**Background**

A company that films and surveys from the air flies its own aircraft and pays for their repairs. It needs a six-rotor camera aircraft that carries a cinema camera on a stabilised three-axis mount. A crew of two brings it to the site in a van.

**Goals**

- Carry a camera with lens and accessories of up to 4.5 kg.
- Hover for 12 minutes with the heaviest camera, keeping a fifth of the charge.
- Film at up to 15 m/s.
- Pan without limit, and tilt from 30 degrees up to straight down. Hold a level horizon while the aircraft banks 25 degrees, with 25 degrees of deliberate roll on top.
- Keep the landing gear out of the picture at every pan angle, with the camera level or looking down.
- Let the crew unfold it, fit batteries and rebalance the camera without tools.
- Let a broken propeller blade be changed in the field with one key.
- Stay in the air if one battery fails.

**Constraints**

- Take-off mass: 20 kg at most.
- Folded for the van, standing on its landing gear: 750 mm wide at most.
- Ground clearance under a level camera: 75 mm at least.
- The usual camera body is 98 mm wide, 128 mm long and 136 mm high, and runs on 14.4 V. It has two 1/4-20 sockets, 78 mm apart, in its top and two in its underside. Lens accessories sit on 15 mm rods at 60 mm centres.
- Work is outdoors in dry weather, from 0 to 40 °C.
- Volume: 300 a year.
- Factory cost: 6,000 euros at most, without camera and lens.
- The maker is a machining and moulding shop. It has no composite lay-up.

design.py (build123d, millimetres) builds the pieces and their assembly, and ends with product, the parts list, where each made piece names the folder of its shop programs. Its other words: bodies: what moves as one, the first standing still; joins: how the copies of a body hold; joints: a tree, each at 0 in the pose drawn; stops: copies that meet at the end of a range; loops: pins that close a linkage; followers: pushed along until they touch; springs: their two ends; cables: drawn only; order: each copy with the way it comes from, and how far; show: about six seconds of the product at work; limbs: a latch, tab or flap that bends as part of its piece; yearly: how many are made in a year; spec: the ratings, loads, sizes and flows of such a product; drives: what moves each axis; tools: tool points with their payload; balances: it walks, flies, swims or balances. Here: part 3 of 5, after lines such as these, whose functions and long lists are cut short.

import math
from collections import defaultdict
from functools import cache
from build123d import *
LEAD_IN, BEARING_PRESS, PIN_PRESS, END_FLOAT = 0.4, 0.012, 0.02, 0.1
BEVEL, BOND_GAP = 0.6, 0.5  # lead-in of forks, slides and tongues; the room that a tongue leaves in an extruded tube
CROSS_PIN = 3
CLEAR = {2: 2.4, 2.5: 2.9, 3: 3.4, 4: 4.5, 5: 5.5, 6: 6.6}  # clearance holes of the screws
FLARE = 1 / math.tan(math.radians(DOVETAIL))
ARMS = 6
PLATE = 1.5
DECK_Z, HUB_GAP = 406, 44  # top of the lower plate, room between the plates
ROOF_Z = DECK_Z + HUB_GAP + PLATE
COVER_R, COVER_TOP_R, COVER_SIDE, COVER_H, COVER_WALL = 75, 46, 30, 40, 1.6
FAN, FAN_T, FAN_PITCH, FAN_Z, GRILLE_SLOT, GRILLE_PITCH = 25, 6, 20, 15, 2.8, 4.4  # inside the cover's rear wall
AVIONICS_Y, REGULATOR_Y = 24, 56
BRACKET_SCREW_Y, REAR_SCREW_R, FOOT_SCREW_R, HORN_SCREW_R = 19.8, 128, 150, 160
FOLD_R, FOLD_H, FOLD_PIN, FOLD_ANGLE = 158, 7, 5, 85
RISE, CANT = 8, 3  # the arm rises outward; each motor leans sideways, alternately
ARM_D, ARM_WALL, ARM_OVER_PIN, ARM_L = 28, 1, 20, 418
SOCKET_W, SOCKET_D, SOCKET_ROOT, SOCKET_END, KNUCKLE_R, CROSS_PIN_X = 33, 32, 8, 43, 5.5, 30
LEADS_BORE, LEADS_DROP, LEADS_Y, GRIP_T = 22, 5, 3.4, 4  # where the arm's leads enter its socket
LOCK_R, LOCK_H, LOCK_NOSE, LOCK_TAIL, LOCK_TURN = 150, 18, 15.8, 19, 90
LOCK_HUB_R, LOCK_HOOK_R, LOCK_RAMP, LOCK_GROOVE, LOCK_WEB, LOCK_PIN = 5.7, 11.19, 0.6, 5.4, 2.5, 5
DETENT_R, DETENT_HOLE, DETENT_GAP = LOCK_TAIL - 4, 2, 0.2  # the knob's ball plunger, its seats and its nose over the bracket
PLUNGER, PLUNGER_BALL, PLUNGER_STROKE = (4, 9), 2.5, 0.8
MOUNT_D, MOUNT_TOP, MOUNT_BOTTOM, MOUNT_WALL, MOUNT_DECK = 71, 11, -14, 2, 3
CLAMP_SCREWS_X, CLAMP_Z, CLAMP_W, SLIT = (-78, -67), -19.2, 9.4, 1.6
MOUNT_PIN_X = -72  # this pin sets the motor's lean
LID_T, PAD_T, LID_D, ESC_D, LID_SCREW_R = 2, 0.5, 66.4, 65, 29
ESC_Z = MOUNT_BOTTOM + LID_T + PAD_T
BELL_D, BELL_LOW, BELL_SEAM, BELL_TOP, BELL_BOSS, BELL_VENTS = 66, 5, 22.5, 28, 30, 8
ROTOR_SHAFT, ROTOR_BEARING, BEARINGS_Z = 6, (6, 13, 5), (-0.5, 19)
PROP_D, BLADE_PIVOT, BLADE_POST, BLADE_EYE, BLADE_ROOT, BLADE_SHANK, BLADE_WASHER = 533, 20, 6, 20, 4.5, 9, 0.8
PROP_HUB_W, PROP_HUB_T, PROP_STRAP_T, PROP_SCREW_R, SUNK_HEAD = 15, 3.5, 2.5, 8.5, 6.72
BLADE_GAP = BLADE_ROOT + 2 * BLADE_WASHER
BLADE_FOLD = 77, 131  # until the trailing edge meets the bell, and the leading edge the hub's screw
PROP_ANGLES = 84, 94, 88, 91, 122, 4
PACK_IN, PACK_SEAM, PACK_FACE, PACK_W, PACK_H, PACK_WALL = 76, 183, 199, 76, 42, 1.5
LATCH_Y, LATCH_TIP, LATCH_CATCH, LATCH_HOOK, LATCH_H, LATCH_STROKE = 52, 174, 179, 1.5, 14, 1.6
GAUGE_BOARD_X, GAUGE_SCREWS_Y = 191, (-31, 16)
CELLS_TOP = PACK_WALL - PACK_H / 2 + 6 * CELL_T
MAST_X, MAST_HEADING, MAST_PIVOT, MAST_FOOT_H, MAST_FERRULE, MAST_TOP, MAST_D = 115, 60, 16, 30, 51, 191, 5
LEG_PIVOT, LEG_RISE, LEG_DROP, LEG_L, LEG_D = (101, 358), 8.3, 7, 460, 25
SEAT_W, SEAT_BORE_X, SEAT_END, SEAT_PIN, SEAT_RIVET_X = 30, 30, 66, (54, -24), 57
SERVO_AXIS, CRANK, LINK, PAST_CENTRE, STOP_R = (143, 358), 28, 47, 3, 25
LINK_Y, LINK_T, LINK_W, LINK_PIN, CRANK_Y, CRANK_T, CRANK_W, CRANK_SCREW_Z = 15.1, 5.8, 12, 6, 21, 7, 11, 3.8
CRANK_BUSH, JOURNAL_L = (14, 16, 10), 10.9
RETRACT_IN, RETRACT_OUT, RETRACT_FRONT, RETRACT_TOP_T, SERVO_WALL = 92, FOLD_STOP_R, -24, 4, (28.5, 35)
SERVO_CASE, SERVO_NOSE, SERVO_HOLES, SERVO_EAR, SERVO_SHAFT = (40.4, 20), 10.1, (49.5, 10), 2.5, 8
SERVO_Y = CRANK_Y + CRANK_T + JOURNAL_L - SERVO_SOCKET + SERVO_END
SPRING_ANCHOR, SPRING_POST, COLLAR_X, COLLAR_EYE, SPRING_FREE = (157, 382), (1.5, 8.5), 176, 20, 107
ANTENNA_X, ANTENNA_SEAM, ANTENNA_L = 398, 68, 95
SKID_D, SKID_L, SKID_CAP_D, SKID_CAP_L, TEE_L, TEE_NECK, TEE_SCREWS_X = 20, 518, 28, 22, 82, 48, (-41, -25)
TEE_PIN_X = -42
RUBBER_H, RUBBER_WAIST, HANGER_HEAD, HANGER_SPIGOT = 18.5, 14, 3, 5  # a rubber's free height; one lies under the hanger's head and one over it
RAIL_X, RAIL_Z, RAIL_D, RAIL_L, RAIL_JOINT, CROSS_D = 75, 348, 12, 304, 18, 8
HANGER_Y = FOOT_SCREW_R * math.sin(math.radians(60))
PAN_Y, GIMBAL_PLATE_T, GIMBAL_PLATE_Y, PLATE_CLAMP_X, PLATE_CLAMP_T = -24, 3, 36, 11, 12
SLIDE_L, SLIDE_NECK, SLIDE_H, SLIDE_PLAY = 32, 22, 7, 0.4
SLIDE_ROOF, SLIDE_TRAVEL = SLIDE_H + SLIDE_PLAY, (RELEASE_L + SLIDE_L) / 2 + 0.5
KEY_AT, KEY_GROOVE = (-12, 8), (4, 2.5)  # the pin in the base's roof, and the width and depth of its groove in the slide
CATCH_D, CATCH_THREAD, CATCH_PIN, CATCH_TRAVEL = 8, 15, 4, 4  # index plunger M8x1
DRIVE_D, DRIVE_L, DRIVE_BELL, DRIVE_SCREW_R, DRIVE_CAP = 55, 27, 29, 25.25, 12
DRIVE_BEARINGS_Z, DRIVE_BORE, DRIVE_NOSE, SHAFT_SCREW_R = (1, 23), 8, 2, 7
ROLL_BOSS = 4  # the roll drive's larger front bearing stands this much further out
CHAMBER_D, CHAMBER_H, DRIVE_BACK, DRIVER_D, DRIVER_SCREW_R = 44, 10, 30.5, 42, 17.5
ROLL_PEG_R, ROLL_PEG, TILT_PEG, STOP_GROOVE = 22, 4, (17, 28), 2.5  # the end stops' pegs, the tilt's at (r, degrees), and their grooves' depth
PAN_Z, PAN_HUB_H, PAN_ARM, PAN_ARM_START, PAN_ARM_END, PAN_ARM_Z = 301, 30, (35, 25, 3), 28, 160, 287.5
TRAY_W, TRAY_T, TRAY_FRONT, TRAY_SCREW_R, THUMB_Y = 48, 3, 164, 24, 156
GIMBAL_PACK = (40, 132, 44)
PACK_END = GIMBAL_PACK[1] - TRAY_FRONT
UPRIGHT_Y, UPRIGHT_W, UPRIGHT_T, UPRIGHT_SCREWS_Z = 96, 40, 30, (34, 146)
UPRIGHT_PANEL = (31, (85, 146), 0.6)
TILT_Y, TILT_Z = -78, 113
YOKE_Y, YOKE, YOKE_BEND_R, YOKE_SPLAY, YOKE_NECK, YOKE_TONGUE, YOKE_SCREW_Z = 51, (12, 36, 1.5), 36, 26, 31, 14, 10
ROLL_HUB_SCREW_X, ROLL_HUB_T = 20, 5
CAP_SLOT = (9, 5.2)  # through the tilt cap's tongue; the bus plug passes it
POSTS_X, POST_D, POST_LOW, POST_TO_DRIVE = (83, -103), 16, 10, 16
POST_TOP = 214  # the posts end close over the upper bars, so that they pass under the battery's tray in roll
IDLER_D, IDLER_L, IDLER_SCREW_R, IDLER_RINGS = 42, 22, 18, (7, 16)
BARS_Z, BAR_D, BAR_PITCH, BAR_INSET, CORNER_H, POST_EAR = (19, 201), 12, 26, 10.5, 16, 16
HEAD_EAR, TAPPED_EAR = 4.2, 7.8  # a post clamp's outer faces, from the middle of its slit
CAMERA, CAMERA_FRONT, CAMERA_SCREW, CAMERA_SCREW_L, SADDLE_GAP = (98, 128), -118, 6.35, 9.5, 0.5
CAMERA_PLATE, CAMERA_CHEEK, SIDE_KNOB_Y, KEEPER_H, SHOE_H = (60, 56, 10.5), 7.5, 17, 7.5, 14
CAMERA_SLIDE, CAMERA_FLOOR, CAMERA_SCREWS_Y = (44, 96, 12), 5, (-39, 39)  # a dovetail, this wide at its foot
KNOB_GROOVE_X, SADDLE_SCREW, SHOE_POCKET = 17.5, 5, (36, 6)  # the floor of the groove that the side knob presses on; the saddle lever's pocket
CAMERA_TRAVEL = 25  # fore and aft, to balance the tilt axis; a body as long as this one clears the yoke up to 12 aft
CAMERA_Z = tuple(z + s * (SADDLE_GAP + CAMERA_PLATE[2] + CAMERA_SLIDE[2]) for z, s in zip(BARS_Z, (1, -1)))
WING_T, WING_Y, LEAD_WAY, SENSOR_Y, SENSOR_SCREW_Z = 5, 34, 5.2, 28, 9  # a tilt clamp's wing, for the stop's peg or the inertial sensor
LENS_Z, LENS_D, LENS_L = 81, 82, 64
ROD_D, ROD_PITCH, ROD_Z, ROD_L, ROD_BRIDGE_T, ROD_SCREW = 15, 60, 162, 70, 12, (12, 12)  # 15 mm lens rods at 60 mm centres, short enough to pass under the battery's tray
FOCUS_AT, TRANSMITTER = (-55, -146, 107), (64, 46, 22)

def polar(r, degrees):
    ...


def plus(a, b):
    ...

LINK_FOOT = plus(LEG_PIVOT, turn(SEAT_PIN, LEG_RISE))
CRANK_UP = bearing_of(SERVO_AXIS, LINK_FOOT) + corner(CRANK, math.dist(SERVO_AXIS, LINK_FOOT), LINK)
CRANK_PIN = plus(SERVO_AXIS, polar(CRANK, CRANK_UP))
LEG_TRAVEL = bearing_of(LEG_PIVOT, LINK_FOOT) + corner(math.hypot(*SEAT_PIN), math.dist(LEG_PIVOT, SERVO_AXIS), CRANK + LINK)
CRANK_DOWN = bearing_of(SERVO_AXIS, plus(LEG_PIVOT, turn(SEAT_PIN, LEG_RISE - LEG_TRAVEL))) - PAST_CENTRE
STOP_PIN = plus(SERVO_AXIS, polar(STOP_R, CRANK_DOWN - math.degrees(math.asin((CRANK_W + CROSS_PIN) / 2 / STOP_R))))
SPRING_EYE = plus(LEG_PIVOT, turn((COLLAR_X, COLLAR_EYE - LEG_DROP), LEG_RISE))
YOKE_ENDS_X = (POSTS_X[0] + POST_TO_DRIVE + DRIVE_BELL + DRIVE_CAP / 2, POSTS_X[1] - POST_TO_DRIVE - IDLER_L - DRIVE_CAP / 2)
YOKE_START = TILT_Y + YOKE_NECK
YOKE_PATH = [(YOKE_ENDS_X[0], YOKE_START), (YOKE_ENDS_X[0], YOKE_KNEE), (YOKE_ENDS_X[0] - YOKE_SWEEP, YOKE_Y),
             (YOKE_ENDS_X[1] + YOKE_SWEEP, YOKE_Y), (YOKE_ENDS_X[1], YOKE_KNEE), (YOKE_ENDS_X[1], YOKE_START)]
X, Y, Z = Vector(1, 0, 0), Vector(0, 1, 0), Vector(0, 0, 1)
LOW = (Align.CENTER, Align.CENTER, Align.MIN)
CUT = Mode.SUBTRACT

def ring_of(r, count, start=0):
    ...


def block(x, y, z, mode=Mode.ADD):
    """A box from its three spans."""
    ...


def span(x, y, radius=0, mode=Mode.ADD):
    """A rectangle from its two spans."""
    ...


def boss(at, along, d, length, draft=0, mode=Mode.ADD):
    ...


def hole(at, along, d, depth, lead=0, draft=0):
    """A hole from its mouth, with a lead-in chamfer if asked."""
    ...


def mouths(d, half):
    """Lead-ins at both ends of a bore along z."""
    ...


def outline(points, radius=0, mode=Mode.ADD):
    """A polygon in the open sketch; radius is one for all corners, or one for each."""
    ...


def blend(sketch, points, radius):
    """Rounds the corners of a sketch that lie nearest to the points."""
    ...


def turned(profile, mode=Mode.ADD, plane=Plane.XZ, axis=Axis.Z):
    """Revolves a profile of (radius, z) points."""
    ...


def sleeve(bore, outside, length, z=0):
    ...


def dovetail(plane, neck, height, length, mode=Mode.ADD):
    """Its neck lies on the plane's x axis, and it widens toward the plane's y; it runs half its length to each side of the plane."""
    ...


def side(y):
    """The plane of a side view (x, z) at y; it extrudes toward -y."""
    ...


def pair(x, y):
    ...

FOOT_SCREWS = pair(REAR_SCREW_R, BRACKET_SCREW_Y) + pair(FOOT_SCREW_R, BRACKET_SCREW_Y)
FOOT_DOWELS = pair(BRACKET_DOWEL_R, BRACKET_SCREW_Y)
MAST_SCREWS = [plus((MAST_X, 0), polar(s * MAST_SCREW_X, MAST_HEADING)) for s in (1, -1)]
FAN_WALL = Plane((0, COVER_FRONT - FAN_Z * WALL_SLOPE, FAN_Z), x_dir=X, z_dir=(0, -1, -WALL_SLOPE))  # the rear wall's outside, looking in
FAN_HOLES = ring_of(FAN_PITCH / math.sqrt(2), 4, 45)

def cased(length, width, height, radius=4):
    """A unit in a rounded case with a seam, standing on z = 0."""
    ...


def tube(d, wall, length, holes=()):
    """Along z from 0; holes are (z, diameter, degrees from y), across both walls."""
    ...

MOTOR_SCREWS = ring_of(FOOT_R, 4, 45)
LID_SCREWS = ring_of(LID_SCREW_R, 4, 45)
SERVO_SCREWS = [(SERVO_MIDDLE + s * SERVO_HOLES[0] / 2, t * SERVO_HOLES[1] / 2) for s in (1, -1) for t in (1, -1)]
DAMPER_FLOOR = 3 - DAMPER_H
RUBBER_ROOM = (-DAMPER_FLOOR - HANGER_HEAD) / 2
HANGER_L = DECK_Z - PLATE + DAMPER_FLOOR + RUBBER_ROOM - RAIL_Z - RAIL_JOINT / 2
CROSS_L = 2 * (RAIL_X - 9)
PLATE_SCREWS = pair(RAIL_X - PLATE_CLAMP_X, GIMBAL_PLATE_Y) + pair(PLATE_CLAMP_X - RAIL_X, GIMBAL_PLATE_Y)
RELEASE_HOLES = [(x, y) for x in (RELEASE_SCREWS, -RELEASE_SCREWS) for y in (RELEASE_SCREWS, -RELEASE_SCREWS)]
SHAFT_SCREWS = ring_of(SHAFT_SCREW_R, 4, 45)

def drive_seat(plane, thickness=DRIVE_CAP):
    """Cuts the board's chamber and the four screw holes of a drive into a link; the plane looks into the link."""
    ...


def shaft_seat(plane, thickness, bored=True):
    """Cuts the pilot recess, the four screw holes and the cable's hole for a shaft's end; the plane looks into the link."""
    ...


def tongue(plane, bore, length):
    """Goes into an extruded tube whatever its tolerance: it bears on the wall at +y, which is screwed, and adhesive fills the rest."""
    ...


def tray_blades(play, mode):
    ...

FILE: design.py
def make_gimbal_battery():
    w, length, h = GIMBAL_PACK
    with BuildPart() as pack:
        with BuildSketch(side(PACK_END)) as section:
            outline([(-w / 2, 0), (w / 2, 0), (w / 2, 16), (w / 2 - 1.5, h - 3), (0, h), (1.5 - w / 2, h - 3), (-w / 2, 16)], (1, 1, 0, 5, 40, 5, 0))
        extrude(amount=length)
        for y, low in ((4 - TRAY_FRONT, 0), (-55, 29)):  # seams of the front cap and of the contact end
            with BuildSketch(side(y)):
                span((-w, w), (low, 2 * h))
                add(offset(section.sketch_local, -0.6, mode=Mode.PRIVATE), mode=CUT)
            extrude(amount=0.8, mode=CUT)
        for s in (1, -1):
            with BuildSketch(Plane.YZ.offset(s * (w / 2 - 1.3))):  # the side's panel line
                line = [(6 - TRAY_FRONT, 21.5), (-70, 21.5), (-63, 28.5), (PACK_END, 28.5)]
                outline([*line, *((y, z + 1) for y, z in line[::-1])])
            extrude(amount=2 * s, mode=CUT)
            for k in range(7):  # finger grip
                block((s * (w / 2 - 1.8), s * w), (-130 + 8 * k, -127 + 8 * k), (25, 35), CUT)
            block((s * (w / 2 - 1.8), s * w), (12 - TRAY_FRONT, 22 - TRAY_FRONT), (25, 35), CUT)  # the charge lamps' window
            hole((s * w / 2, -THUMB_Y, 5), -s * X, 3, 6)
        hole((0, 22 - TRAY_FRONT, h), -Z, 7, 1)  # button
        tray_blades(0.1, CUT)  # its socket
    return pack.part


UPRIGHT_BORE_Z = PAN_ARM_Z - TILT_Z
UPRIGHT_SCREWS = [(s * (UPRIGHT_W / 2 - 3.5), z) for s in (1, -1) for z in UPRIGHT_SCREWS_Z]
UPRIGHT_HEAD = (UPRIGHT_BORE_Z - 19, UPRIGHT_BORE_Z + 20)
CONTROLLER_Z, BOOSTER_Z, BOOSTER = 90, 83, (28, 44, 12)


def make_upright():
    """The roll axis is z, its front lies on z = 0, and y is up."""
    half, (w, h, _), (chin, top) = UPRIGHT_W / 2, PAN_ARM, UPRIGHT_HEAD
    with BuildPart() as upright:
        with BuildSketch() as plan:
            Circle(DRIVE_D / 2)
            span((-half, half), (0, 40))
            blend(plan, [(s * half, 19) for s in (1, -1)], 8)
        extrude(amount=DRIVE_CAP)
        with BuildSketch():
            right, radii = [(10, 9), (10, 23), (half, 23), (half, chin - 8), (half + 3, chin), (half + 3, top)], (4, 4, 2, 8, 3, 3)
            outline([*right, *((-x, y) for x, y in right[::-1])], radii + radii[::-1])
        extrude(amount=UPRIGHT_T)
        with BuildSketch(Plane.XY.offset(2.5)) as channel:
            low, high = UPRIGHT_SCREWS_Z
            right = [(7, 12), (7, 26), (half - 7, 26), (half - 7, low + 5), (half - 2.5, low + 12), (half - 2.5, high - 12), (half - 7, high - 5), (half - 7, UPRIGHT_BORE_Z)]
            outline([*right, *((-x, y) for x, y in right[::-1])], (4.5, 1, 4.5, 3, 5, 5, 3, 0, 0, 3, 5, 5, 3, 4.5, 1, 4.5))
        extrude(amount=UPRIGHT_T, mode=CUT)
        for grow, depth, taper in ((0.05, UPRIGHT_T, 0), (0.05 + BEVEL, BEVEL, 45)):  # the pan arm's opening, and its lead-in
            with BuildSketch():
                with Locations((0, UPRIGHT_BORE_Z)):
                    RectangleRounded(w + 2 * grow, h + 2 * grow, 3 + grow)
            extrude(amount=depth, taper=taper, mode=CUT)
        with BuildSketch():
            span((-UPRIGHT_PANEL[0] / 2, UPRIGHT_PANEL[0] / 2), UPRIGHT_PANEL[1], 6.5)
        extrude(amount=UPRIGHT_PANEL[2], mode=CUT)
        drive_seat(Plane.XY)
        for x, y in UPRIGHT_SCREWS:
            hole((x, y, UPRIGHT_T), -Z, 3, 9)
        hole((0, top, UPRIGHT_T / 2), -Y, 4, top - UPRIGHT_BORE_Z - h / 2)
    return upright.part


CAMERA_PACK_SCREWS, CAMERA_LEAD_Z = [(0, 50), (0, 116)], 140


def make_upright_cover():
    half = UPRIGHT_W / 2
    with BuildPart() as cover:
        with BuildSketch():
            outline([(10, 9), (10, 23), (half, 23), (half, UPRIGHT_HEAD[0] + 5), (-half, UPRIGHT_HEAD[0] + 5), (-half, 23), (-10, 23), (-10, 9)], (4, 4, 2, 2, 2, 2, 4, 4))
            with Locations(*UPRIGHT_SCREWS, *CAMERA_PACK_SCREWS):
                Circle(CLEAR[3] / 2, mode=CUT)
            with Locations((0, CAMERA_LEAD_Z)):  # the camera's lead
                Circle(4, mode=CUT)
        extrude(amount=2)
    return cover.part


def make_grommet():
    with BuildPart() as grommet:  # for an 8 mm hole in a 2 mm panel
        turned([(1.5, -1.5), (4, -1.5), (4.8, 0), (4, 0), (4, 2), (5.5, 2), (5, 3.5), (1.5, 3.5)])
    return grommet.part


def make_gimbal_controller():
    with BuildPart() as board:
        block((-15, 15), (-34, 34), (0, 2.6))
        block((-6, 6), (-6, 6), (2.6, 4))
        for y in (-29, 29):
            block((-12, 12), (y - 3, y + 3), (2.6, 9))
    return board.part


def make_booster():
    return cased(*BOOSTER, 2)


def make_battery_plate():
    """The V-mount, on z = 0; y is up from the roll axis."""
    with BuildPart() as plate:
        block((-12, 12), (8, 126), (0, 8))
        for x, y in CAMERA_PACK_SCREWS:
            hole((x, y, 0), Z, 3, 8)
    return plate.part


def make_camera_battery():
    with BuildPart() as pack:
        with BuildSketch(Plane.XY.offset(4)):
            span((-25, 25), (8, 126), 3)
        extrude(amount=38)
        block((-27, 27), (112, 128), (4, 44))
        block((-27, 27), (5, 8), (4, 49))
        block((-12, 12), (8, 126), (0, 8), CUT)
        for s in (1, -1):
            boss((s * 25, 119, 11), s * X, 12, 6)
            block((s * 24.4, s * 26), (8, 112), (15, 16), CUT)
            hole((s * 25, 31, 33), -s * X, 5, 2)  # accessory socket
            for k in range(6):  # grip ribs
                block((s * 24.4, s * 26), (42 + 11 * k, 44 + 11 * k), (20, 39), CUT)
    return pack.part


ROLL_HUB_SCREWS = [(x, z) for x in (ROLL_HUB_SCREW_X, -ROLL_HUB_SCREW_X) for z in (YOKE_SCREW_Z, -YOKE_SCREW_Z)]


def make_roll_hub():
    with BuildPart() as hub:
        with BuildSketch():
            RectangleRounded(2 * ROLL_HUB_SCREW_X + 12, YOKE[1], 6)
        extrude(amount=-ROLL_HUB_T)
        shaft_seat(Plane((0, 0, 0), x_dir=X, z_dir=-Z), ROLL_HUB_T)
        hole((ROLL_PEG_R, 0, 0), -Z, ROLL_PEG - PIN_PRESS, ROLL_HUB_T, LEAD_IN)
        for x, y in ROLL_HUB_SCREWS:
            hole((x, y, 0), -Z, 3, ROLL_HUB_T)
    return hub.part


def make_yoke():
    """A bent box tube, about the plane of the roll and tilt axes."""
    deep, high, wall = YOKE
    with BuildPart() as yoke:
        with BuildLine() as path:
            FilletPolyline(*YOKE_PATH, radius=YOKE_BEND_R)
        with BuildSketch(Plane((*YOKE_PATH[0], 0), x_dir=X, z_dir=Y)):
            RectangleRounded(deep, high, 2)
            RectangleRounded(deep - 2 * wall, high - 2 * wall, 2 - wall, mode=CUT)
        sweep(path=path.wire())
        hole((0, YOKE_Y + deep / 2, 0), -Y, 21, wall)
        for x, z in ROLL_HUB_SCREWS:
            hole((x, YOKE_Y + deep / 2, z), -Y, CLEAR[3], wall)
            hole((x, YOKE_Y - deep / 2, z), Y, 6.5, wall)
        for x, s in zip(YOKE_ENDS_X, (1, -1)):
            for z in (YOKE_SCREW_Z, -YOKE_SCREW_Z):
                hole((x + s * deep / 2, YOKE_START + YOKE_TONGUE / 2, z), -s * X, CLEAR[3], wall)
    return yoke.part


def yoke_end(d):
    """A disc with a neck toward +x and a tongue for the yoke's tube."""
    deep, high, wall = YOKE
    with BuildPart() as cap:
        with BuildSketch() as plan:
            Circle(d / 2)
            span((0, YOKE_NECK), (-high / 2, high / 2))
            blend(plan, pair(math.sqrt(d * d - high * high) / 2, high / 2), 8)
        extrude(amount=DRIVE_CAP)
        tongue(Plane((YOKE_NECK, 0, DRIVE_CAP / 2), x_dir=Y, z_dir=X), (high - 2 * wall, deep - 2 * wall), YOKE_TONGUE)
        hole((0, 0, DRIVE_CAP), -Z, 16, 0.6)
        for x, y in pair(YOKE_NECK + YOKE_TONGUE / 2, YOKE_SCREW_Z):
            hole((x, y, DRIVE_CAP - wall), -Z, 3, deep - 2 * wall - BOND_GAP)
    return cap.part


CAP_SLOT_Z, CAP_SLOT_END = (DRIVE_CAP + BOND_GAP) / 2, CHAMBER_D / 2 - 1


def make_tilt_cap():
    with BuildPart() as cap:
        add(yoke_end(DRIVE_D))
        drive_seat(Plane.XY)
        with BuildSketch(Plane((YOKE_NECK + YOKE_TONGUE, 0, CAP_SLOT_Z), x_dir=Y, z_dir=X)):
            SlotOverall(*CAP_SLOT)
        extrude(amount=CAP_SLOT_END - YOKE_NECK - YOKE_TONGUE, mode=CUT)
    return cap.part


def make_idler_cap():
    with BuildPart() as cap:
        add(yoke_end(IDLER_D))
        hole((0, 0, 0), Z, 28, CHAMBER_H)
        for x, y in ring_of(IDLER_SCREW_R, 4, 45):
            hole((x, y, 0), Z, 2.7, DRIVE_CAP)
    return cap.part


def post_clamp_plan(sketch, s, *corners):
    """Adds the slit ring round a post to the open sketch; its ears point to -y, and the tapped one lies on side s."""
    Circle(POST_D / 2 + 3)
    span((-s * HEAD_EAR, s * TAPPED_EAR), (-POST_EAR - 3.5, 0))
    blend(sketch, [(-s * HEAD_EAR, -10.5), (s * TAPPED_EAR, -10.5), *corners], 3.1)
    Circle(POST_D / 2, mode=CUT)


def post_slit(height, s, screw):
    block((-1.2, 1.2), (-POST_EAR - 4, -POST_D / 2 + 1), (-height / 2, height / 2), CUT)
    hole((s * TAPPED_EAR, -POST_EAR, 0), -s * X, screw, TAPPED_EAR)
    hole((-s * HEAD_EAR, -POST_EAR, 0), s * X, CLEAR[screw], HEAD_EAR)


TILT_PAD = POST_TO_DRIVE - DRIVE_NOSE + 1
TILT_HEADS, LEAD_FLOOR = TILT_PAD - 5.8, TILT_PAD - 5.4  # where the shaft's screws bear, and the floor of the leads' channel

def make_tilt_clamp():
    """Round a post; its pad toward +x is screwed to a shaft's end. The leads are laid in an open channel of the pad, plugs and all."""
    r, inner = POST_D / 2 + 3, TILT_PAD - WING_T
    with BuildPart() as clamp:
        with BuildSketch(Plane.XY.offset(-13)) as plan:
            outline([(0, -r), (TILT_PAD, -r), (TILT_PAD, WING_Y), (inner, WING_Y), (inner, r), (0, r)], (0, 0.5, 1, 1, 3.1, 0))
            post_clamp_plan(plan, 1)
        extrude(amount=26)
        mouths(POST_D, 13)
        post_slit(26, 1, 4)
        shaft_seat(Plane((TILT_PAD, 0, 0), x_dir=Y, z_dir=-X), TILT_PAD - TILT_HEADS, bored=False)
        for y, z in SHAFT_SCREWS:  # the screws' heads go in through the far wall
            hole((-r - 1, y, z), X, 6, r + 1 + TILT_HEADS)
        with BuildSketch(Plane.YZ.offset(TILT_PAD)):
            SlotCenterPoint((WING_Y / 2, 0), ((LEAD_WAY - DRIVE_BORE) / 2, 0), LEAD_WAY)
        extrude(amount=LEAD_FLOOR - TILT_PAD, mode=CUT)
        hole((TILT_PAD, *polar(*TILT_PEG)), -X, CROSS_PIN - PIN_PRESS, WING_T)
        for y, z in pair(SENSOR_Y, SENSOR_SCREW_Z):
            hole((TILT_PAD, y, z), -X, 2, WING_T)
    return clamp.part


def make_inertial_sensor():
    with BuildPart() as sensor:
        add(cased(12, 2 * SENSOR_SCREW_Z + 6, 4, 2))
        for x, y in pair(0, SENSOR_SCREW_Z):
            hole((x, y, 0), Z, 2.2, 4)
    return sensor.part


def make_corner_clamp():
    """Round a post; two bars leave toward -x."""
    with BuildPart() as clamp:
        with BuildSketch(Plane.XY.offset(-CORNER_H / 2)) as plan:
            outline([(-23, -8), (-4, -11), (0, 0), (-7, 0), (-7, BAR_PITCH + 8), (-23, BAR_PITCH + 8)], (2, 0, 0, 0, 4, 2))
            post_clamp_plan(plan, -1, (-7, 8.5))
        extrude(amount=CORNER_H)
        mouths(POST_D, CORNER_H / 2)
        post_slit(CORNER_H, -1, 4)
        for y in (0, BAR_PITCH):
            hole((-23, y, 0), X, BAR_D + 0.1, 23 - BAR_INSET, LEAD_IN)
    return clamp.part


def make_cage_post():
    return tube(POST_D, 1.5, POST_TOP - POST_LOW)


BAR_L = POSTS_X[0] - POSTS_X[1] - 2 * BAR_INSET


def make_cage_bar():
    return tube(BAR_D, 1.5, BAR_L)


def saddle(length, width, height, bore=CLEAR[SADDLE_SCREW]):
    """A block on z = 0 with two grooves under it for the bars, and the clamping screw's hole between them."""
    with BuildPart() as part:
        with BuildSketch():
            RectangleRounded(length, width, 4)
        extrude(amount=height)
        for y in (BAR_PITCH / 2, -BAR_PITCH / 2):
            hole((-length, y, -SADDLE_GAP), X, BAR_D, 2 * length)
        hole((0, 0, 0), Z, bore, height)
    return part.part


def make_camera_plate():
    """It slides sideways on the bars, and the camera's slide runs fore and aft in its dovetail, which is open at both ends. The play lies on the knob's side."""
    (w, length, floor), neck = CAMERA_PLATE, CAMERA_SLIDE[0] + SLIDE_PLAY - 2 * CAMERA_CHEEK * FLARE
    with BuildPart() as plate:
        add(saddle(w, length, floor + CAMERA_CHEEK, SADDLE_SCREW))
        dovetail(Plane((SLIDE_PLAY / 2, 0, floor + CAMERA_CHEEK), x_dir=X, z_dir=Y), neck, CAMERA_CHEEK, length, CUT)
        block((SLIDE_PLAY / 2 - neck / 2 - 0.3, SLIDE_PLAY / 2 + neck / 2 + 0.3), (-length, length), (floor, floor + CAMERA_CHEEK), CUT)  # blunts its lips
        hole((w / 2, SIDE_KNOB_Y, floor + CAMERA_CHEEK / 2), -X, 4, w / 2 - neck / 2)
    return plate.part


def make_camera_slide():
    """It stays on the camera, which lies on its top. The side knob presses on the floor of a groove, whose ends stop it; three turns out, the knob lets it go."""
    w, length, h = CAMERA_SLIDE
    with BuildPart() as slide:
        with BuildSketch():
            RectangleRounded(w - 2 * BEVEL * FLARE, length, 4)
        extrude(amount=h)
        dovetail(Plane((0, 0, h), x_dir=X, z_dir=Y), w - 2 * h * FLARE, h, length, Mode.INTERSECT)
        with BuildSketch(Plane.XY.offset(3)):
            RectangleRounded(22, length - 36, 6.5)
        extrude(amount=h, mode=CUT)
        with BuildSketch(Plane.YZ.offset(KNOB_GROOVE_X)):
            with Locations((SIDE_KNOB_Y, CAMERA_CHEEK / 2)):
                SlotOverall(2 * CAMERA_TRAVEL + 4, 4.4)
        extrude(amount=w / 2, mode=CUT)
        for y in CAMERA_SCREWS_Y:  # 1/4-20 screws, 3/8 long, stand 4.5 out, as ISO 1222 has it
            hole((0, y, 0), Z, CLEAR[6], h)
            hole((0, y, 0), Z, 10.5, h - CAMERA_FLOOR)
    return slide.part


def make_bar_keeper():
    return saddle(40, 44, KEEPER_H)


def make_transmitter_shoe():
    half = TRANSMITTER[0] / 2
    with BuildPart() as shoe:
        add(saddle(2 * half + 10, TRANSMITTER[1], SHOE_H + 12))
        block((-half, half + 0.2), (-30, 30), (SHOE_H, SHOE_H + 12), CUT)
        with BuildSketch(Plane.XY.offset(SHOE_H)):  # the saddle's lever swings here under the transmitter, and stands out behind
            span((-SHOE_POCKET[0] / 2, SHOE_POCKET[0] / 2), (-8, TRANSMITTER[1]), 6.5)
        extrude(amount=-SHOE_POCKET[1], mode=CUT)
        hole((half + 5, 8, SHOE_H + 7), -X, 4, 5)
    return shoe.part


def make_rod_bridge():
    """Its back on z = 0, y up from the rods."""
    half, low = ROD_PITCH / 2, -ROD_D / 2 - 4
    with BuildPart() as bridge:
        with BuildSketch():
            right = [(half - 11, 3), (half - 9, low), (half + 11, low), (half + 11, 6), (12, 20)]
            outline([(-8, 6), (8, 6), *right, *((-x, y) for x, y in right[::-1])], (8, 8, 4, 5, 8, 8, 12, 12, 8, 8, 5, 4))
        extrude(amount=ROD_BRIDGE_T)
        for s in (1, -1):
            hole((s * half, 0, ROD_BRIDGE_T), -Z, ROD_D + 0.1, ROD_BRIDGE_T, LEAD_IN)
            hole((s * ROD_SCREW[0], ROD_SCREW[1], 0), Z, CLEAR[4], ROD_BRIDGE_T)
            hole((s * half, low, ROD_BRIDGE_T / 2), Y, 4, 5)
        hole((0, ROD_SCREW[1] + 1, 0), Z, CLEAR[6], ROD_BRIDGE_T)  # for an accessory's 1/4-20 screw
    return bridge.part


def make_lens_rod():
    return tube(ROD_D, 1.5, ROD_L)


# ---------------------------------------------------------------- the payload, in the product's coordinates

CAMERA_SCREW_Y, SOCKET_DEPTH = TILT_Y + BAR_PITCH / 2, 5.5  # 1/4-20 tripod sockets to ISO 1222
CAMERA_SOCKETS = [(Vector(0, CAMERA_SCREW_Y + y, z), way) for z, way in zip(CAMERA_Z, (Z, -Z)) for y in CAMERA_SCREWS_Y]


def make_camera():
    (w, length), (low, top) = CAMERA, CAMERA_Z
    with BuildPart() as camera:
        with BuildSketch(side(CAMERA_FRONT + length)):
            right = [(w / 2 - 8, low), (w / 2, low + 12), (w / 2, top - 14), (w / 2 - 8, top)]
            outline([*right, *((-x, z) for x, z in right[::-1])], 2)
        extrude(amount=length)
        for s in (1, -1):  # vents
            for k in range(6):
                y = CAMERA_FRONT + 12 + 17 * k
                block((s * (w / 2 - 5), s * w), (y, y + 8), (top - 30, top), CUT)
                block((s * (w / 2 - 5), s * w), (y, y + 8), (low, low + 18), CUT)
            hole((s * ROD_SCREW[0], CAMERA_FRONT, ROD_Z + ROD_SCREW[1]), Y, 4, 9)
        block((-w / 2 + 3, w / 2 - 3), (CAMERA_FRONT, CAMERA_FRONT + 1), (LENS_Z + 46, LENS_Z + 47.5), CUT)
        boss((22, CAMERA_FRONT, ROD_Z - 22), -Y, 19, 3)  # badge
        for y in (58, 74):  # record and power buttons
            hole((w / 2, CAMERA_FRONT + y, top - 44), -X, 9, 1)
        for x, z in [*(plus((0, LENS_Z), p) for p in ring_of(52, 4, 45)), (38, ROD_Z - 19), (-38, ROD_Z - 19)]:  # sunk screws of the lens mount and the front plate
            hole((x, CAMERA_FRONT, z), Y, 6, 1)
            hole((x, CAMERA_FRONT, z), Y, 2.5, 2.5)
        hole((0, CAMERA_FRONT, LENS_Z), Y, 54, 6)  # lens mount
        for mouth, way in CAMERA_SOCKETS:
            hole(mouth, way, CAMERA_SCREW, SOCKET_DEPTH)
    return camera.part


def make_lens():
    """Along z from the mount's face."""
    r = LENS_D / 2
    with BuildPart() as lens:
        turned([(0, -5), (26.98, -5), (26.98, 0), (r + 1, 0), (r + 1, 7), (r - 3, 8), (r - 3, 20), (r + 1, 21), (r + 1, 35), (r - 3, 36), (r - 3, 46),
                (r, 49), (r, LENS_L - 1), (r - 1, LENS_L), (r - 5, LENS_L), (r - 5, LENS_L - 3), (r - 10, LENS_L - 4), (18, 26), (10, 29), (0, 30)])
    return lens.part


def make_focus_motor():
    x, y, z = FOCUS_AT
    with BuildPart() as motor:
        with BuildSketch(side(y + 12)):
            outline([(x - 17, z + 12), (x + 8, z + 22), (x + 17, ROD_Z - 10), (-ROD_PITCH / 2 + 11, ROD_Z - 10), (-ROD_PITCH / 2 + 11, ROD_Z + 11), (x + 12, ROD_Z + 22), (x - 17, ROD_Z + 22)], 3)
        extrude(amount=24)
        boss((x, y + 12, z), -Y, 28, 16)
        boss((x, y - 4, z), -Y, 2 * (math.hypot(x, z - LENS_Z) - LENS_D / 2 - 1.2), 6)  # its gear runs on the lens's focus ring
        boss((x, y - 10, z), -Y, 16, 4)
        block((x - 0.8, x + 0.8), (y - 14, y - 12.5), (z - 8, z + 8), CUT)
        boss((-ROD_PITCH / 2 + 2, y + 2, ROD_Z - 10), -Z, 6, 16)  # the clamp's screw and its knob
        boss((-ROD_PITCH / 2 + 2, y + 2, ROD_Z - 25), -Z, 12, 9)
        block((x - 20, x + 10), (y - 3, y + 12), (z - 4, z + 24))
        hole((-ROD_PITCH / 2, y + 12, ROD_Z), -Y, ROD_D, 24)
        boss((x - 3, y, ROD_Z + 22), Z, 9, 18)  # plug
        block((x - 11, x - 10), (y - 12, y - 11.4), (z + 22, ROD_Z + 22), CUT)  # the case's seam
        for across, up in ((-13, 24), (5, 27)):  # its screws
            boss((x + across, y - 12, z + up), -Y, 4, 1)
    return motor.part


def make_video_transmitter():
    with BuildPart() as transmitter:
        add(cased(*TRANSMITTER, 2))
        boss((-12, 9, TRANSMITTER[2]), Z, 6, 4)  # aerial socket
        block((-29, -19), (-8, 6), (TRANSMITTER[2], TRANSMITTER[2] + 1.5))  # channel switch
        block((TRANSMITTER[0] / 2 - 3, TRANSMITTER[0] / 2), (-16, -4), (12.5, 19), CUT)  # video socket
    return transmitter.part


# ---------------------------------------------------------------- standard parts

def make_screw(standard, d, length):
    """ISO 4762, ISO 7380 and tapping screws: the head's face on z = 0, the shank toward -z."""
    head = {"ISO4762": {2: 3.8, 2.5: 4.5, 3: 5.5, 4: 7, 6.35: 9.5}, "ISO7380": {3: 5.7, 4: 7.6}, "TAPPING": {2.2: 4.2, 2.9: 5.5}}[standard][d] / 2
    high = {"ISO4762": 1, "ISO7380": 0.55, "TAPPING": 0.83}[standard] * d
    crown = [(head, 0.9 * high), (0.9 * head, high)] if standard == "ISO4762" else [(head, 0.2 * high), (0.8 * head, 0.65 * high), (0.45 * head, high)]
    tip = (0.1 * d, 0.8 * d) if standard == "TAPPING" else (0.38 * d, 0.12 * d)
    with BuildPart() as screw:
        turned([(0, -length), (tip[0], -length), (d / 2, tip[1] - length), (d / 2, 0), (head, 0), *crown, (0, high)])
        with BuildSketch(Plane.XY.offset(high)):
            RegularPolygon(0.4 * d if standard == "ISO4762" else 0.32 * d, 6, major_radius=False)
        extrude(amount=-0.55 * high, mode=CUT)
    return screw.part


def make_sunk_screw(d, length):
    """ISO 10642: the head's top on z = 0."""
    with BuildPart() as screw:
        turned([(0, -length), (0.38 * d, -length), (d / 2, 0.12 * d - length), (d / 2, (d - SUNK_HEAD) / 2), (SUNK_HEAD / 2, 0), (0, 0)])
        with BuildSketch():
            RegularPolygon(d / 3, 6, major_radius=False)
        extrude(amount=-0.4 * d, mode=CUT)
    return screw.part


def make_hexagon(d, flats, height):
    """Nuts and standoffs."""
    with BuildPart() as nut:
        with BuildSketch():
            RegularPolygon(flats / 2, 6, major_radius=False)
            Circle(d / 2, mode=CUT)
        extrude(amount=height)
    return nut.part


def make_dowel(d, length, z=0):
    with BuildPart() as pin:
        boss((0, 0, z), Z, d, length)
        chamfer(pin.edges().filter_by(GeomType.CIRCLE), d / 10)
    return pin.part


def make_spring_pin(d, length):
    """ISO 8752, as driven in."""
    with BuildPart() as pin:
        turned([(0.3 * d, 0), (0.4 * d, 0), (d / 2, 0.2 * d), (d / 2, length - 0.2 * d), (0.4 * d, length), (0.3 * d, length)])
        block((-0.06 * d, 0.06 * d), (-d, 0), (0, length), CUT)
    return pin.part


def make_shoulder_screw(d, length):
    """The shoulder stands on z = 0; the thread is one size smaller, and 7 long."""
    r, stem, (head, high) = d / 2, (d - 1) / 2, {4: (3.5, 3), 5: (4.5, 4), 6: (5, 4.5)}[d]
    top = length + high
    with BuildPart() as screw:
        turned([(0, -7), (stem - 0.3, -7), (stem, -6.7), (stem, 0), (r, 0), (r, length), (head, length), (head, top - 0.3), (head - 0.3, top), (0, top)])
        with BuildSketch(Plane.XY.offset(top)):
            RegularPolygon(d / 4, 6, major_radius=False)
        extrude(amount=-high / 2, mode=CUT)
    return screw.part


def make_thumb_screw(d, length, head, height):
    with BuildPart() as screw:
        boss((0, 0, 0), -Z, d, length)
        boss((0, 0, 0), Z, head, height)
        with PolarLocations(head / 2 + 0.3, 12):
            Cylinder(0.8, height, align=LOW, mode=CUT)
    return screw.part


def make_lever_screw(length, collar, reach, width, d=4):
    """A stud under a collar and a flat handle, which points to +x."""
    with BuildPart() as lever:
        boss((0, 0, 0), -Z, d, length)
        boss((0, 0, 0), Z, 1.6 * d, collar)
        with BuildSketch(Plane.XY.offset(collar)):
            Circle(5.5)
            span((0, reach), (-width / 2, width / 2), 1.5)
            if width > 8:
                span((9, reach - 14), (3 - width / 2, width / 2 - 3), 1, CUT)
                span((reach - 11, reach - 3), (3 - width / 2, width / 2 - 3), 1, CUT)
        extrude(amount=3.5)
    return lever.part


def make_bearing_ring(sizes, outer):
    bore, outside, width = sizes
    land = (outside - bore) * 0.314
    return sleeve(bore + land + 0.1, outside, width) if outer else sleeve(bore, bore + land, width)


def make_washer(bore, outside, thickness):
    return sleeve(bore, outside, thickness)


def make_bush(bore, outside, length, over):
    """Sold this much over its seat's size, or under it."""
    return sleeve(bore, outside + over, length)


# ---------------------------------------------------------------- places, joins, joints and the order of assembly
# Every thread in metal that has no lock nut and is not worked by hand gets medium threadlocker, which is not listed as a join

PLACES, BODIES = defaultdict(list), defaultdict(list, hub=[])
JOINS, JOINTS, STOPS, LOOPS, LIMBS, SPRINGS, FOLLOWERS, DRIVES, CABLES, ORDER = ([] for _ in range(10))


def at(point, z_dir=Z, x_dir=None):
    return Location(Plane(point, x_dir=x_dir, z_dir=z_dir))


def spot(frame, point=(0, 0, 0)):
    return [round(v, 3) for v in (frame * Pos(*point)).position]


def way(frame, direction=Z):
    return [round(v, 6) for v in (frame * Pos(*direction)).position - frame.position]


def place(piece, where, body):
    PLACES[piece].append(where)
    BODIES[body].append(name := f"{piece}-{len(PLACES[piece])}")
    return name


def put(steps, piece, where, body, side=Z, travel=30, **joins):
    """Places a copy, or a list of them, that comes from a side of its own; joins are given as kind=other copy."""
    wheres = where if isinstance(where, list) else [where]
    names = [place(piece, w, body) for w in wheres]
    steps.append({"put": names, "from": way(wheres[0], side), "travel": travel} if steps else {"put": names})
    JOINS.extend([name, other, kind] for kind, others in joins.items() for other in (others if isinstance(others, list) else [others]) for name in names)
    return names if isinstance(where, list) else names[0]


def put_group(steps, name, inner, direction, travel=30):
    steps.append({"group": name, "steps": inner})
    steps.append({"put": ["@" + name], "from": list(direction), "travel": travel})


def then(steps, *moves):
    """The last step's way out goes on by further moves."""
    step = steps[-1]
    step["path"] = [list(Vector(step.pop("from")) * step.pop("travel")), *map(list, moves)]


def screws(steps, piece, frame, points, z, body, side=1):
    """Screws whose heads bear at height z of the frame; side -1 drives them from below."""
    length = float(piece.rpartition("x")[2])
    return put(steps, piece, [frame * at((*p, z), Z * side) for p in points], body, travel=length + 1)


def bolt(steps, frame, point, axis, grip, body, screw="Screw M3x14", nut="Lock nut M3"):
    """A screw and its nut across a clamp's two ears."""
    head = put(steps, screw, frame * at(Vector(point) + axis * grip / 2, axis), body, travel=21)
    put(steps, nut, frame * at(Vector(point) - axis * grip / 2, -axis, axis.cross(Z) if axis.cross(Z).length else X), body, travel=8)
    return head


def bearing(steps, name, where, housing, fixed, moving, side):
    rings = [place(f"{name} outer ring", where, fixed), place(f"{name} inner ring", where, moving)]
    steps.append({"put": rings, "from": way(where, side), "travel": 30})
    if housing:
        JOINS.append([rings[0], housing, "press"])
    return rings[1]


def hinge(name, on, frame, axis=Z, moves=None, **words):
    JOINTS.append({"name": name, "type": "hinge", "on": on, "moves": moves or name, "at": spot(frame), "axis": way(frame, axis), **words})


def slide(name, on, frame, axis, travel, **words):
    JOINTS.append({"name": name, "type": "slide", "on": on, "moves": name, "at": spot(frame), "axis": way(frame, axis), "range": list(travel), **words})


def stops(joint, between, *values):
    STOPS.extend({"joint": joint, "at": value, "between": between} for value in values)


def cable(d, *stretches, finish="black rubber"):
    """A stretch is a body, a frame, and the (place, direction) pairs that the cable passes there."""
    through = [[body, spot(frame, p), way(frame, Vector(w).normalized())] for body, frame, *points in stretches for p, w in points]
    CABLES.append({"d": d, "finish": finish, "through": through})


WORLD = Location()
SPOKES = [Rot(0, 0, 60 * k) for k in range(ARMS)]
ARM_FRAMES = [spoke * Pos(FOLD_R, 0, DECK_Z + FOLD_H) * Rot(0, -RISE, 0) for spoke in SPOKES]
MOUNT_FRAMES = [arm * Pos(ARM_L, 0, ARM_OVER_PIN) * Rot(CANT * (-1) ** k, 0, 0) for k, arm in enumerate(ARM_FRAMES)]
BAY_FRAMES = [spoke * Rot(0, 0, 30) * Pos(0, 0, DECK_Z) for spoke in SPOKES]
LEG_FRAMES = {s: Rot(0, 0, 90 - 90 * s) * Pos(LEG_PIVOT[0], 0, LEG_PIVOT[1]) * Rot(0, -LEG_RISE, 0) for s in (1, -1)}
SIDES = {1: "right", -1: "left"}  # as seen from ahead
MAST_FRAME = Pos(MAST_X, 0, ROOF_Z) * Rot(0, 0, MAST_HEADING)
PAN_FRAME = Pos(0, PAN_Y, PAN_Z)
RELEASE_FRAME = PAN_FRAME * Pos(0, 0, DRIVE_BELL + DRIVE_CAP)
ROLL_FRAME = at((0, UPRIGHT_Y - DRIVE_BELL, TILT_Z), Y, -X)
TILT_FRAME = at((POSTS_X[0] + POST_TO_DRIVE, TILT_Y, TILT_Z), X, Y)
IDLER_FRAME = at((POSTS_X[1] - POST_TO_DRIVE, TILT_Y, TILT_Z), -X, Y)
UPRIGHT_FRAME = ROLL_FRAME * Pos(0, 0, DRIVE_BELL)
ROLL_FACE = 1 - DRIVE_NOSE - ROLL_BOSS - ROLL_HUB_T  # where the yoke lies on the roll hub
NOSE_ARMS = (4, 5)
CRANK_TRAVEL = round(CRANK_UP - CRANK_DOWN, 1)


def build_motor(k):
    """Outrunner 6010: the base with its stator stands on the arm, the bell turns."""
    frame, arm, rotor, steps, bell = MOUNT_FRAMES[k] * Pos(0, 0, MOUNT_TOP), f"arm {k + 1}", f"rotor {k + 1}", [], []
    base = put(steps, "Motor base", frame, arm)
    rings = [bearing(steps, "Rotor bearing", frame * Pos(0, 0, z), base, arm, rotor, side) for z, side in zip(BEARINGS_Z, (-Z, Z))]
    stator = put(steps, "Rotor stator", frame, arm, glue=base)
    cap = put(bell, "Bell cap", frame * Rot(0, 0, PROP_ANGLES[k]), rotor)
    put(bell, "Rotor shaft", frame, rotor, -Z, 12, press=[cap, *rings])
    magnets = put(bell, "Magnet ring", frame, rotor, -Z, glue=cap)
    put_group(steps, f"bell {k + 1}", bell, way(frame), 30)
    keeper = BEARINGS_Z[0] - END_FLOAT - 0.5  # the washer seats on the shaft, so that its screw does not load the balls
    put(steps, "Washer M3", frame * Pos(0, 0, keeper), rotor, -Z, 6)
    screws(steps, "Button screw M3x6", frame, [(0, 0)], keeper, rotor, -1)
    hinge(rotor, arm, frame)
    DRIVES.append({"joint": rotor, "by": [stator, magnets], "rated": 1, "peak": 1.6, "speed": 30000})
    return steps


def build_propeller(steps, k):
    frame, rotor = MOUNT_FRAMES[k] * Pos(0, 0, MOUNT_TOP + BELL_BOSS) * Rot(0, 0, PROP_ANGLES[k]), f"rotor {k + 1}"
    put(steps, "Propeller hub", frame, rotor)
    screws(steps, "Button screw M3x8", frame, pair(0, PROP_SCREW_R), PROP_HUB_T, rotor)
    blades = []  # the washers are picked by thickness, to a light drag; the strap seats on the posts, and the nip is not drawn
    for name, root in ((f"blade {k + 1}{end}", frame * Rot(0, 0, angle) * Pos(BLADE_PIVOT, 0, PROP_HUB_T)) for end, angle in zip("ab", (0, 180))):
        put(steps, "Blade washer", root, rotor, travel=10)
        blades.append(put(steps, "Blade CW" if k % 2 else "Blade CCW", root * Pos(0, 0, BLADE_GAP / 2), name, travel=10))
        washer = put(steps, "Blade washer", root * Pos(0, 0, BLADE_GAP - BLADE_WASHER), rotor, travel=10)
        hinge(name, rotor, root, Z * (-1) ** k, range=[-BLADE_FOLD[0], BLADE_FOLD[1]], holds_by=[washer, blades[-1]])
    put(steps, "Propeller strap", frame * Pos(0, 0, PROP_HUB_T + BLADE_GAP), rotor)
    screws(steps, "Button screw M3x10", frame, [(BLADE_PIVOT, 0), (-BLADE_PIVOT, 0)], PROP_HUB_T + BLADE_GAP + PROP_STRAP_T, rotor)
    screws(steps, "Countersunk screw M3x10", frame, [(0, 0)], PROP_HUB_T + BLADE_GAP + PROP_STRAP_T, rotor)


def build_arm(k):
    n, root, frame, steps, head = k + 1, ARM_FRAMES[k], MOUNT_FRAMES[k], [], []
    arm = f"arm {n}"
    mount = put(head, "Nose motor mount" if k in NOSE_ARMS else "Motor mount", frame, arm)
    put_group(head, f"motor {n}", build_motor(k), way(frame))
    screws(head, "Button screw M3x8", frame, MOTOR_SCREWS, MOUNT_TOP - MOUNT_DECK, arm, -1)
    put(head, "Lamp lens", frame, arm, -Z, 15, glue=mount)
    for piece, z in (("Speed controller", ESC_Z), ("Thermal pad", ESC_Z - PAD_T), ("Mount lid", MOUNT_BOTTOM)):
        put(head, piece, frame * Pos(0, 0, z), arm, -Z, 15)
    screws(head, "Tapping screw 2.2x9.5", frame, LID_SCREWS, MOUNT_BOTTOM, arm, -1)
    socket = put(steps, "Root socket", root, arm)
    put(steps, "Lead grip", root * at((SOCKET_ROOT - GRIP_T, 0, ARM_OVER_PIN), X, Y), arm, travel=42, press=socket)
    put(steps, "Arm tube CW" if k % 2 else "Arm tube", root * at((SOCKET_ROOT, 0, ARM_OVER_PIN), X, -Z), arm, travel=40, glue=socket, clamp=mount)
    put(steps, "Pin 3x32", root * at((CROSS_PIN_X, -SOCKET_D / 2, ARM_OVER_PIN), Y), arm, travel=35, press=socket)
    put_group(steps, f"arm head {n}", head, way(root, X), 45)
    put(steps, "Spring pin 3x32", frame * at((MOUNT_PIN_X, -16, 0), Y, Z), arm, travel=35, press=mount)
    for x in CLAMP_SCREWS_X:
        bolt(steps, frame, (x, 0, CLAMP_Z), Y, CLAMP_W, arm, "Screw M2.5x12", "Nut M2.5")
    bracket = put(steps, "Hinge bracket", SPOKES[k] * Pos(0, 0, DECK_Z), "hub", -X, 20)
    put(steps, "Pin 3x8", [SPOKES[k] * Pos(*p, DECK_Z - PLATE + 0.2) for p in FOOT_DOWELS], "hub", -Z, 8, press=bracket)
    put(steps, "Pin 5x45", root * at((0, -22.5, 0), Y), "hub", travel=48, press=bracket)
    first = {f"lock {n}": LOCK_TURN, **({f"{SIDES[1 if k == 0 else -1]} crank": CRANK_TRAVEL} if k % 3 == 0 else {})}
    hinge(f"fold {n}", "hub", root, Y, arm, range=[0, FOLD_ANGLE], after=first, lifted=True, holds_by=[f"Lock knob-{n}", socket])
    stops(f"fold {n}", [socket, bracket], 0)
    stops(f"fold {n}", [socket, f"Damper cup-{k - k // 3}" if k % 3 else f"Retract frame {SIDES[1 if k == 0 else -1]}-1"], FOLD_ANGLE)
    return steps


def build_lock(k):
    frame, name, detent, steps = SPOKES[k] * Pos(LOCK_R, 0, ROOF_Z), f"lock {k + 1}", f"detent {k + 1}", []
    nose, bracket = frame * at((-DETENT_R, 0, DETENT_GAP - PLATE), -Z), f"Hinge bracket-{k + 1}"
    seated = math.sqrt(PLUNGER_BALL ** 2 - DETENT_HOLE ** 2) / 2 - DETENT_GAP  # the ball's centre, behind the nose
    spare = round(seated - PLUNGER_BALL / 2 + PLUNGER_STROKE, 2)  # how far it is pressed in there
    put(steps, "Lock knob", frame, name)
    body, ball = place("Ball plunger body", nose, name), place("Ball plunger ball", nose * Pos(0, 0, -spare), detent)
    steps.append({"put": [body, ball], "from": list(Z), "travel": 21})
    put_group(ORDER, name, steps, Z, 12)
    put(ORDER, "Wave washer", frame * Pos(0, 0, LOCK_GROOVE + LOCK_WEB), "hub", travel=15)
    put(ORDER, "Shoulder screw 5x10", frame * Pos(0, 0, -PLATE), "hub")
    hinge(name, "hub", frame, range=[0, LOCK_TURN], holds_by=[ball, bracket])
    stops(name, [body, "Top plate-1"], 0, LOCK_TURN)
    slide(detent, name, nose, -Z, (-spare, PLUNGER_STROKE - spare))
    FOLLOWERS.append({"joint": detent, "between": [ball, bracket], "toward": -1})


def build_battery(k):
    frame, name, steps, front = BAY_FRAMES[k] * Pos(0, 0, PACK_H / 2), f"battery {k + 1}", [], []
    lower = put(steps, "Battery shell", frame * Rot(180, 0, 0), name)
    socket = put(steps, "Battery socket", frame, name)
    put(steps, "Cell pad", frame * at((PACK_IN + 8, 0, 0), X, Y), name, travel=5, glue=socket)
    cells = put(steps, "Cell stack", frame, name, travel=45, glue=lower)
    put(steps, "Cell cushion", frame * Pos((PACK_IN + PACK_SEAM) / 2 + 3, 0, CELLS_TOP), name, glue=cells)
    upper = put(steps, "Battery lid", frame, name, weld=lower)  # by ultrasound; the energy directors are drawn into the rims that they melt on
    face = put(front, "Battery face", frame, name, weld=[lower, upper])
    put(front, "Keypad", frame, name, -X)
    board = frame * at((GAUGE_BOARD_X, 0, 0), X, Y)
    put(front, "Battery board", board, name, -Z)
    screws(front, "Tapping screw 2.2x6.5", board, [(y, 0) for y in GAUGE_SCREWS_Y], 0, name, -1)
    put_group(steps, f"battery front {k + 1}", front, way(frame, X))
    put_group(ORDER, name, steps, way(frame, X), 115)
    root = (PACK_FACE - PACK_WALL, LATCH_Y - PACK_WALL / 2, 0)
    LIMBS.append({"name": f"latch {k + 1}", "of": face, "box": [[LATCH_TIP - 1, LATCH_Y - 2.5, -LATCH_H / 2 - 0.5], [root[0], LATCH_Y + 2, LATCH_H / 2 + 0.5]],
                  "at": spot(frame, root), "axis": [0, 0, 1], "range": [0, 6]})
    slide(name, "hub", frame * Pos(PACK_IN, 0, 0), X, (0, 110), comes_out=True, after={f"latch {k + 1}": 6}, holds_by=[face, f"Battery bay-{k + 1}"])
    stops(name, [socket, f"Bay plug-{k + 1}"], 0)


def build_top_deck():
    steps, roof = [], Pos(0, 0, ROOF_Z)
    plate = put(steps, "Top plate", roof, "hub")
    put(steps, "Flight controller", roof * Pos(0, -AVIONICS_Y, 0), "hub", glue=plate)
    put(steps, "Radio", roof * Pos(0, AVIONICS_Y, 0), "hub", glue=plate)
    put(steps, "Mast foot", MAST_FRAME, "hub")
    screws(steps, "Button screw M3x8", roof, MAST_SCREWS, -PLATE, "hub", -1)
    return steps


def build_cover():
    steps, wall = [], Pos(0, 0, ROOF_Z) * FAN_WALL.location
    put(steps, "Top cover", Pos(0, 0, ROOF_Z), "hub")
    put(steps, "Fan", wall * Pos(0, 0, COVER_WALL), "hub", -Y, 30)
    screws(steps, "Screw M2.5x12", wall, FAN_HOLES[::2], 0, "hub", -1)
    put(steps, "Nut M2.5", [wall * Pos(*p, COVER_WALL + FAN_T) for p in FAN_HOLES[::2]], "hub", travel=5)
    return steps


def build_mast():
    mast, foot = [], "Mast foot-1"
    knuckle = put(mast, "Mast knuckle", MAST_FRAME * Pos(0, 0, MAST_PIVOT), "mast")
    rod = put(mast, "Mast rod", MAST_FRAME * Pos(0, 0, MAST_FERRULE - 20), "mast", glue=knuckle)
    seat = put(mast, "Antenna seat", MAST_FRAME * Pos(0, 0, MAST_TOP), "mast", glue=rod)
    put(mast, "Satellite antenna", MAST_FRAME * Pos(0, 0, MAST_TOP), "mast", glue=seat)
    put_group(ORDER, "mast", mast, Z)
    bolt(ORDER, MAST_FRAME, (0, 0, MAST_PIVOT), -Y, 14, "hub", "Screw M3x20")
    hinge("mast", "hub", MAST_FRAME * Pos(0, 0, MAST_PIVOT), Y, range=[0, 90], holds_by=[foot, knuckle])
    stops("mast", [knuckle, foot], 0, 90)


def in_plane(s, point, y, toward=None):
    """A place in a leg's linkage on side s, its z toward the nose, its x toward another point."""
    x_dir = Vector(s * (toward[0] - point[0]), 0, toward[1] - point[1]) if toward else s * X
    return at((s * point[0], y, point[1]), -Y, x_dir)


def build_retract(s, spoke):
    steps, crank, servo = [], f"{SIDES[s]} crank", in_plane(s, SERVO_AXIS, SERVO_Y)
    frame = put(steps, f"Retract frame {SIDES[s]}", WORLD, "hub")
    stop = put(steps, "Pin 3x12", in_plane(s, STOP_PIN, SERVO_WALL[1]), "hub", -Z, 14, press=frame)
    put(steps, "Crank bush", in_plane(s, SERVO_AXIS, SERVO_WALL[0] + CRANK_BUSH[2]), "hub", -Z, 22, press=frame)
    unit = [place("Servo case", servo, "hub"), place("Servo output", in_plane(s, SERVO_AXIS, SERVO_Y, CRANK_PIN), crank)]
    steps.append({"put": unit, "from": list(Y), "travel": 20})
    screws(steps, "Button screw M4x8", servo, SERVO_SCREWS, -SERVO_EAR, "hub", -1)
    put_group(ORDER, f"{SIDES[s]} retract", steps, -Z)
    screws(ORDER, "Button screw M3x12", spoke, FOOT_SCREWS, DECK_Z - PLATE - RETRACT_TOP_T, "hub", -1)
    arm = in_plane(s, SERVO_AXIS, CRANK_Y + CRANK_T, CRANK_PIN)
    lever = put(ORDER, "Leg crank", arm, crank, travel=JOURNAL_L + 1)
    screws(ORDER, "Screw M3x16", arm, [(0, 0)], CRANK_SCREW_Z, crank)
    hinge(crank, "hub", servo, -Z * s, range=[0, CRANK_TRAVEL], lifted=True)
    stops(crank, [lever, stop], CRANK_TRAVEL)
    DRIVES.append({"joint": crank, "by": unit, "rated": 1.1, "peak": 3.2, "speed": 60})

def build_leg(s):
    steps, skid, frame = [], [], LEG_FRAMES[s]
    leg, crank, link = (f"{SIDES[s]} {part}" for part in ("leg", "crank", "link"))
    on_tube = lambda x, x_dir=Y: frame * at((x, 0, -LEG_DROP), X, x_dir)
    seat = put(steps, "Leg seat", frame, leg)
    leg_tube = put(steps, "Leg tube", on_tube(SEAT_BORE_X, -Z), leg, travel=40, glue=seat)
    put(steps, "Pin 3x30", frame * at((SEAT_RIVET_X, -SEAT_W / 2, -LEG_DROP), Y), leg, travel=33, press=seat)
    put(steps, "Spring collar", on_tube(COLLAR_X), leg, travel=290, clamp=leg_tube)
    holder = put(steps, "Antenna holder", on_tube(ANTENNA_X), leg, travel=65, clamp=leg_tube)
    bolt(steps, frame, (ANTENNA_X, 0, 19 - LEG_DROP), Y, 7.6, leg)
    put(steps, "Leg antenna", on_tube(ANTENNA_X), leg, -Y, 45, glue=holder)
    foot = frame * Pos(LEG_L, 0, -LEG_DROP)
    tee = put(skid, "Skid tee", foot, leg, clamp=leg_tube)
    bar = put(skid, "Skid", foot * at((0, -SKID_L / 2, 0), Y), leg, travel=310, glue=tee)
    for end in (Y, -Y):
        put(skid, "Skid cap", foot * at(end * SKID_L / 2, end), leg, press=bar)
    put_group(steps, f"{SIDES[s]} skid", skid, way(frame, X), 40)
    put(steps, "Spring pin 3x30", foot * at((TEE_PIN_X, -15, 0), Y, Z), leg, travel=33, press=tee)
    for x in TEE_SCREWS_X:
        bolt(steps, foot, (x, 0, 18.8), Y, 7.6, leg)
    rod = in_plane(s, CRANK_PIN, LINK_Y + LINK_T, LINK_FOOT)
    put(steps, "Leg link", rod, link, -Z, 10)
    put(steps, "Shoulder screw 6x6", in_plane(s, LINK_FOOT, SEAT_W / 2) * Rot(180, 0, 0), leg, travel=15)
    put_group(ORDER, leg, steps, way(rod, X), 60)
    put(ORDER, "Pin 5x55", in_plane(s, LEG_PIVOT, RETRACT_FRONT + 56), "hub", travel=58, press=f"Retract frame {SIDES[s]}-1")
    put(ORDER, "Shoulder screw 6x6", in_plane(s, CRANK_PIN, CRANK_Y), crank, travel=15)
    spring = put(ORDER, "Leg spring", in_plane(s, SPRING_ANCHOR, 0, SPRING_EYE) * at((0, 0, 0), X, Y), "hub", s * X, 9)
    put(ORDER, "Shoulder screw 4x6", in_plane(s, SPRING_ANCHOR, SPRING_POST[0]), "hub", travel=15)
    bolt(ORDER, frame, (COLLAR_X, 0, COLLAR_EYE - LEG_DROP), Y, 8.4, leg)
    hinge(leg, "hub", frame, Y, range=[0, round(LEG_TRAVEL, 1)])
    hinge(link, crank, rod)
    LOOPS.append({"between": [link, leg], "at": spot(in_plane(s, LINK_FOOT, LINK_Y + LINK_T / 2)), "axis": list(Y)})
    SPRINGS.append({"copy": spring, "from": ["hub", spot(in_plane(s, SPRING_ANCHOR, 0))], "to": [leg, spot(in_plane(s, SPRING_EYE, 0))]})


def build_damper(k):
    steps, frame = [], SPOKES[k] * Pos(FOOT_SCREW_R, 0, DECK_Z - PLATE)
    nip = (RUBBER_H - RUBBER_ROOM) / 2  # each rubber is drawn this far into what it presses at either end
    put(steps, "Damper cup", frame, "hub")
    put(steps, "Damper rubber", frame * Pos(0, 0, DAMPER_FLOOR - nip), "hub", travel=40)
    put(steps, "Damper hanger", frame * Pos(0, 0, DAMPER_FLOOR + RUBBER_ROOM - HANGER_L), "hub", travel=50)
    put(steps, "Damper rubber", frame * at((0, 0, nip), -Z), "hub", -Z, 20)
    return steps


def build_rails():
    steps, sides = [], {1: [], -1: []}
    for s, inner in sides.items():
        frame = at((s * RAIL_X, 0, RAIL_Z), Y, -s * X)
        rail = put(inner, "Payload rail", frame * Pos(0, 0, -RAIL_L / 2), "hub")
        for t in (-1, 1):
            put(inner, "Plate clamp", at((s * RAIL_X, PAN_Y + t * GIMBAL_PLATE_Y, RAIL_Z), s * Y, -s * X), "hub", s * t * Z, RAIL_L / 2 + 10, clamp=rail)
            put(inner, "Rail joint", frame * Pos(0, 0, t * HANGER_Y), "hub", t * Z, glue=rail, travel=35)
        for end in (Z, -Z):
            put(inner, "Rail plug", frame * at(end * RAIL_L / 2, end), "hub", glue=rail)
    steps += sides[1]
    for k, y in enumerate((-HANGER_Y, HANGER_Y)):
        put(steps, "Cross tube", at((CROSS_L / 2, y, RAIL_Z), -X), "hub", glue=[f"Rail joint-{1 + k}", f"Rail joint-{3 + k}"])
    put_group(steps, "left rail", sides[-1], -X)
    deck = Pos(0, PAN_Y, RAIL_Z + RAIL_JOINT / 2)
    put(steps, "Gimbal plate", deck, "hub")
    screws(steps, "Button screw M4x20", deck, PLATE_SCREWS, GIMBAL_PLATE_T, "hub")
    release = []
    base = put(release, "Release base", RELEASE_FRAME, "hub")
    put(release, "Pin 3x8", RELEASE_FRAME * Pos(*KEY_AT, SLIDE_H - KEY_GROOVE[1] + 0.5), "hub", travel=12, press=base)
    put(release, "Release gib", RELEASE_FRAME, "hub", travel=15)
    put_group(steps, "release", release, -Z)
    screws(steps, "Button screw M3x10", deck, RELEASE_HOLES, GIMBAL_PLATE_T, "hub")
    catch, inner = RELEASE_FRAME * Pos(0, 0, SLIDE_ROOF + CATCH_THREAD), []
    inner.append({"put": [place("Catch body", catch, "hub"), place("Catch pin", catch, "catch")]})
    put(inner, "Thin nut M8x1", deck * Pos(0, 0, GIMBAL_PLATE_T), "hub", -Z, 20)
    put_group(steps, "catch", inner, Z, 20)
    slide("catch", "hub", catch, Z, (0, CATCH_TRAVEL))
    return steps
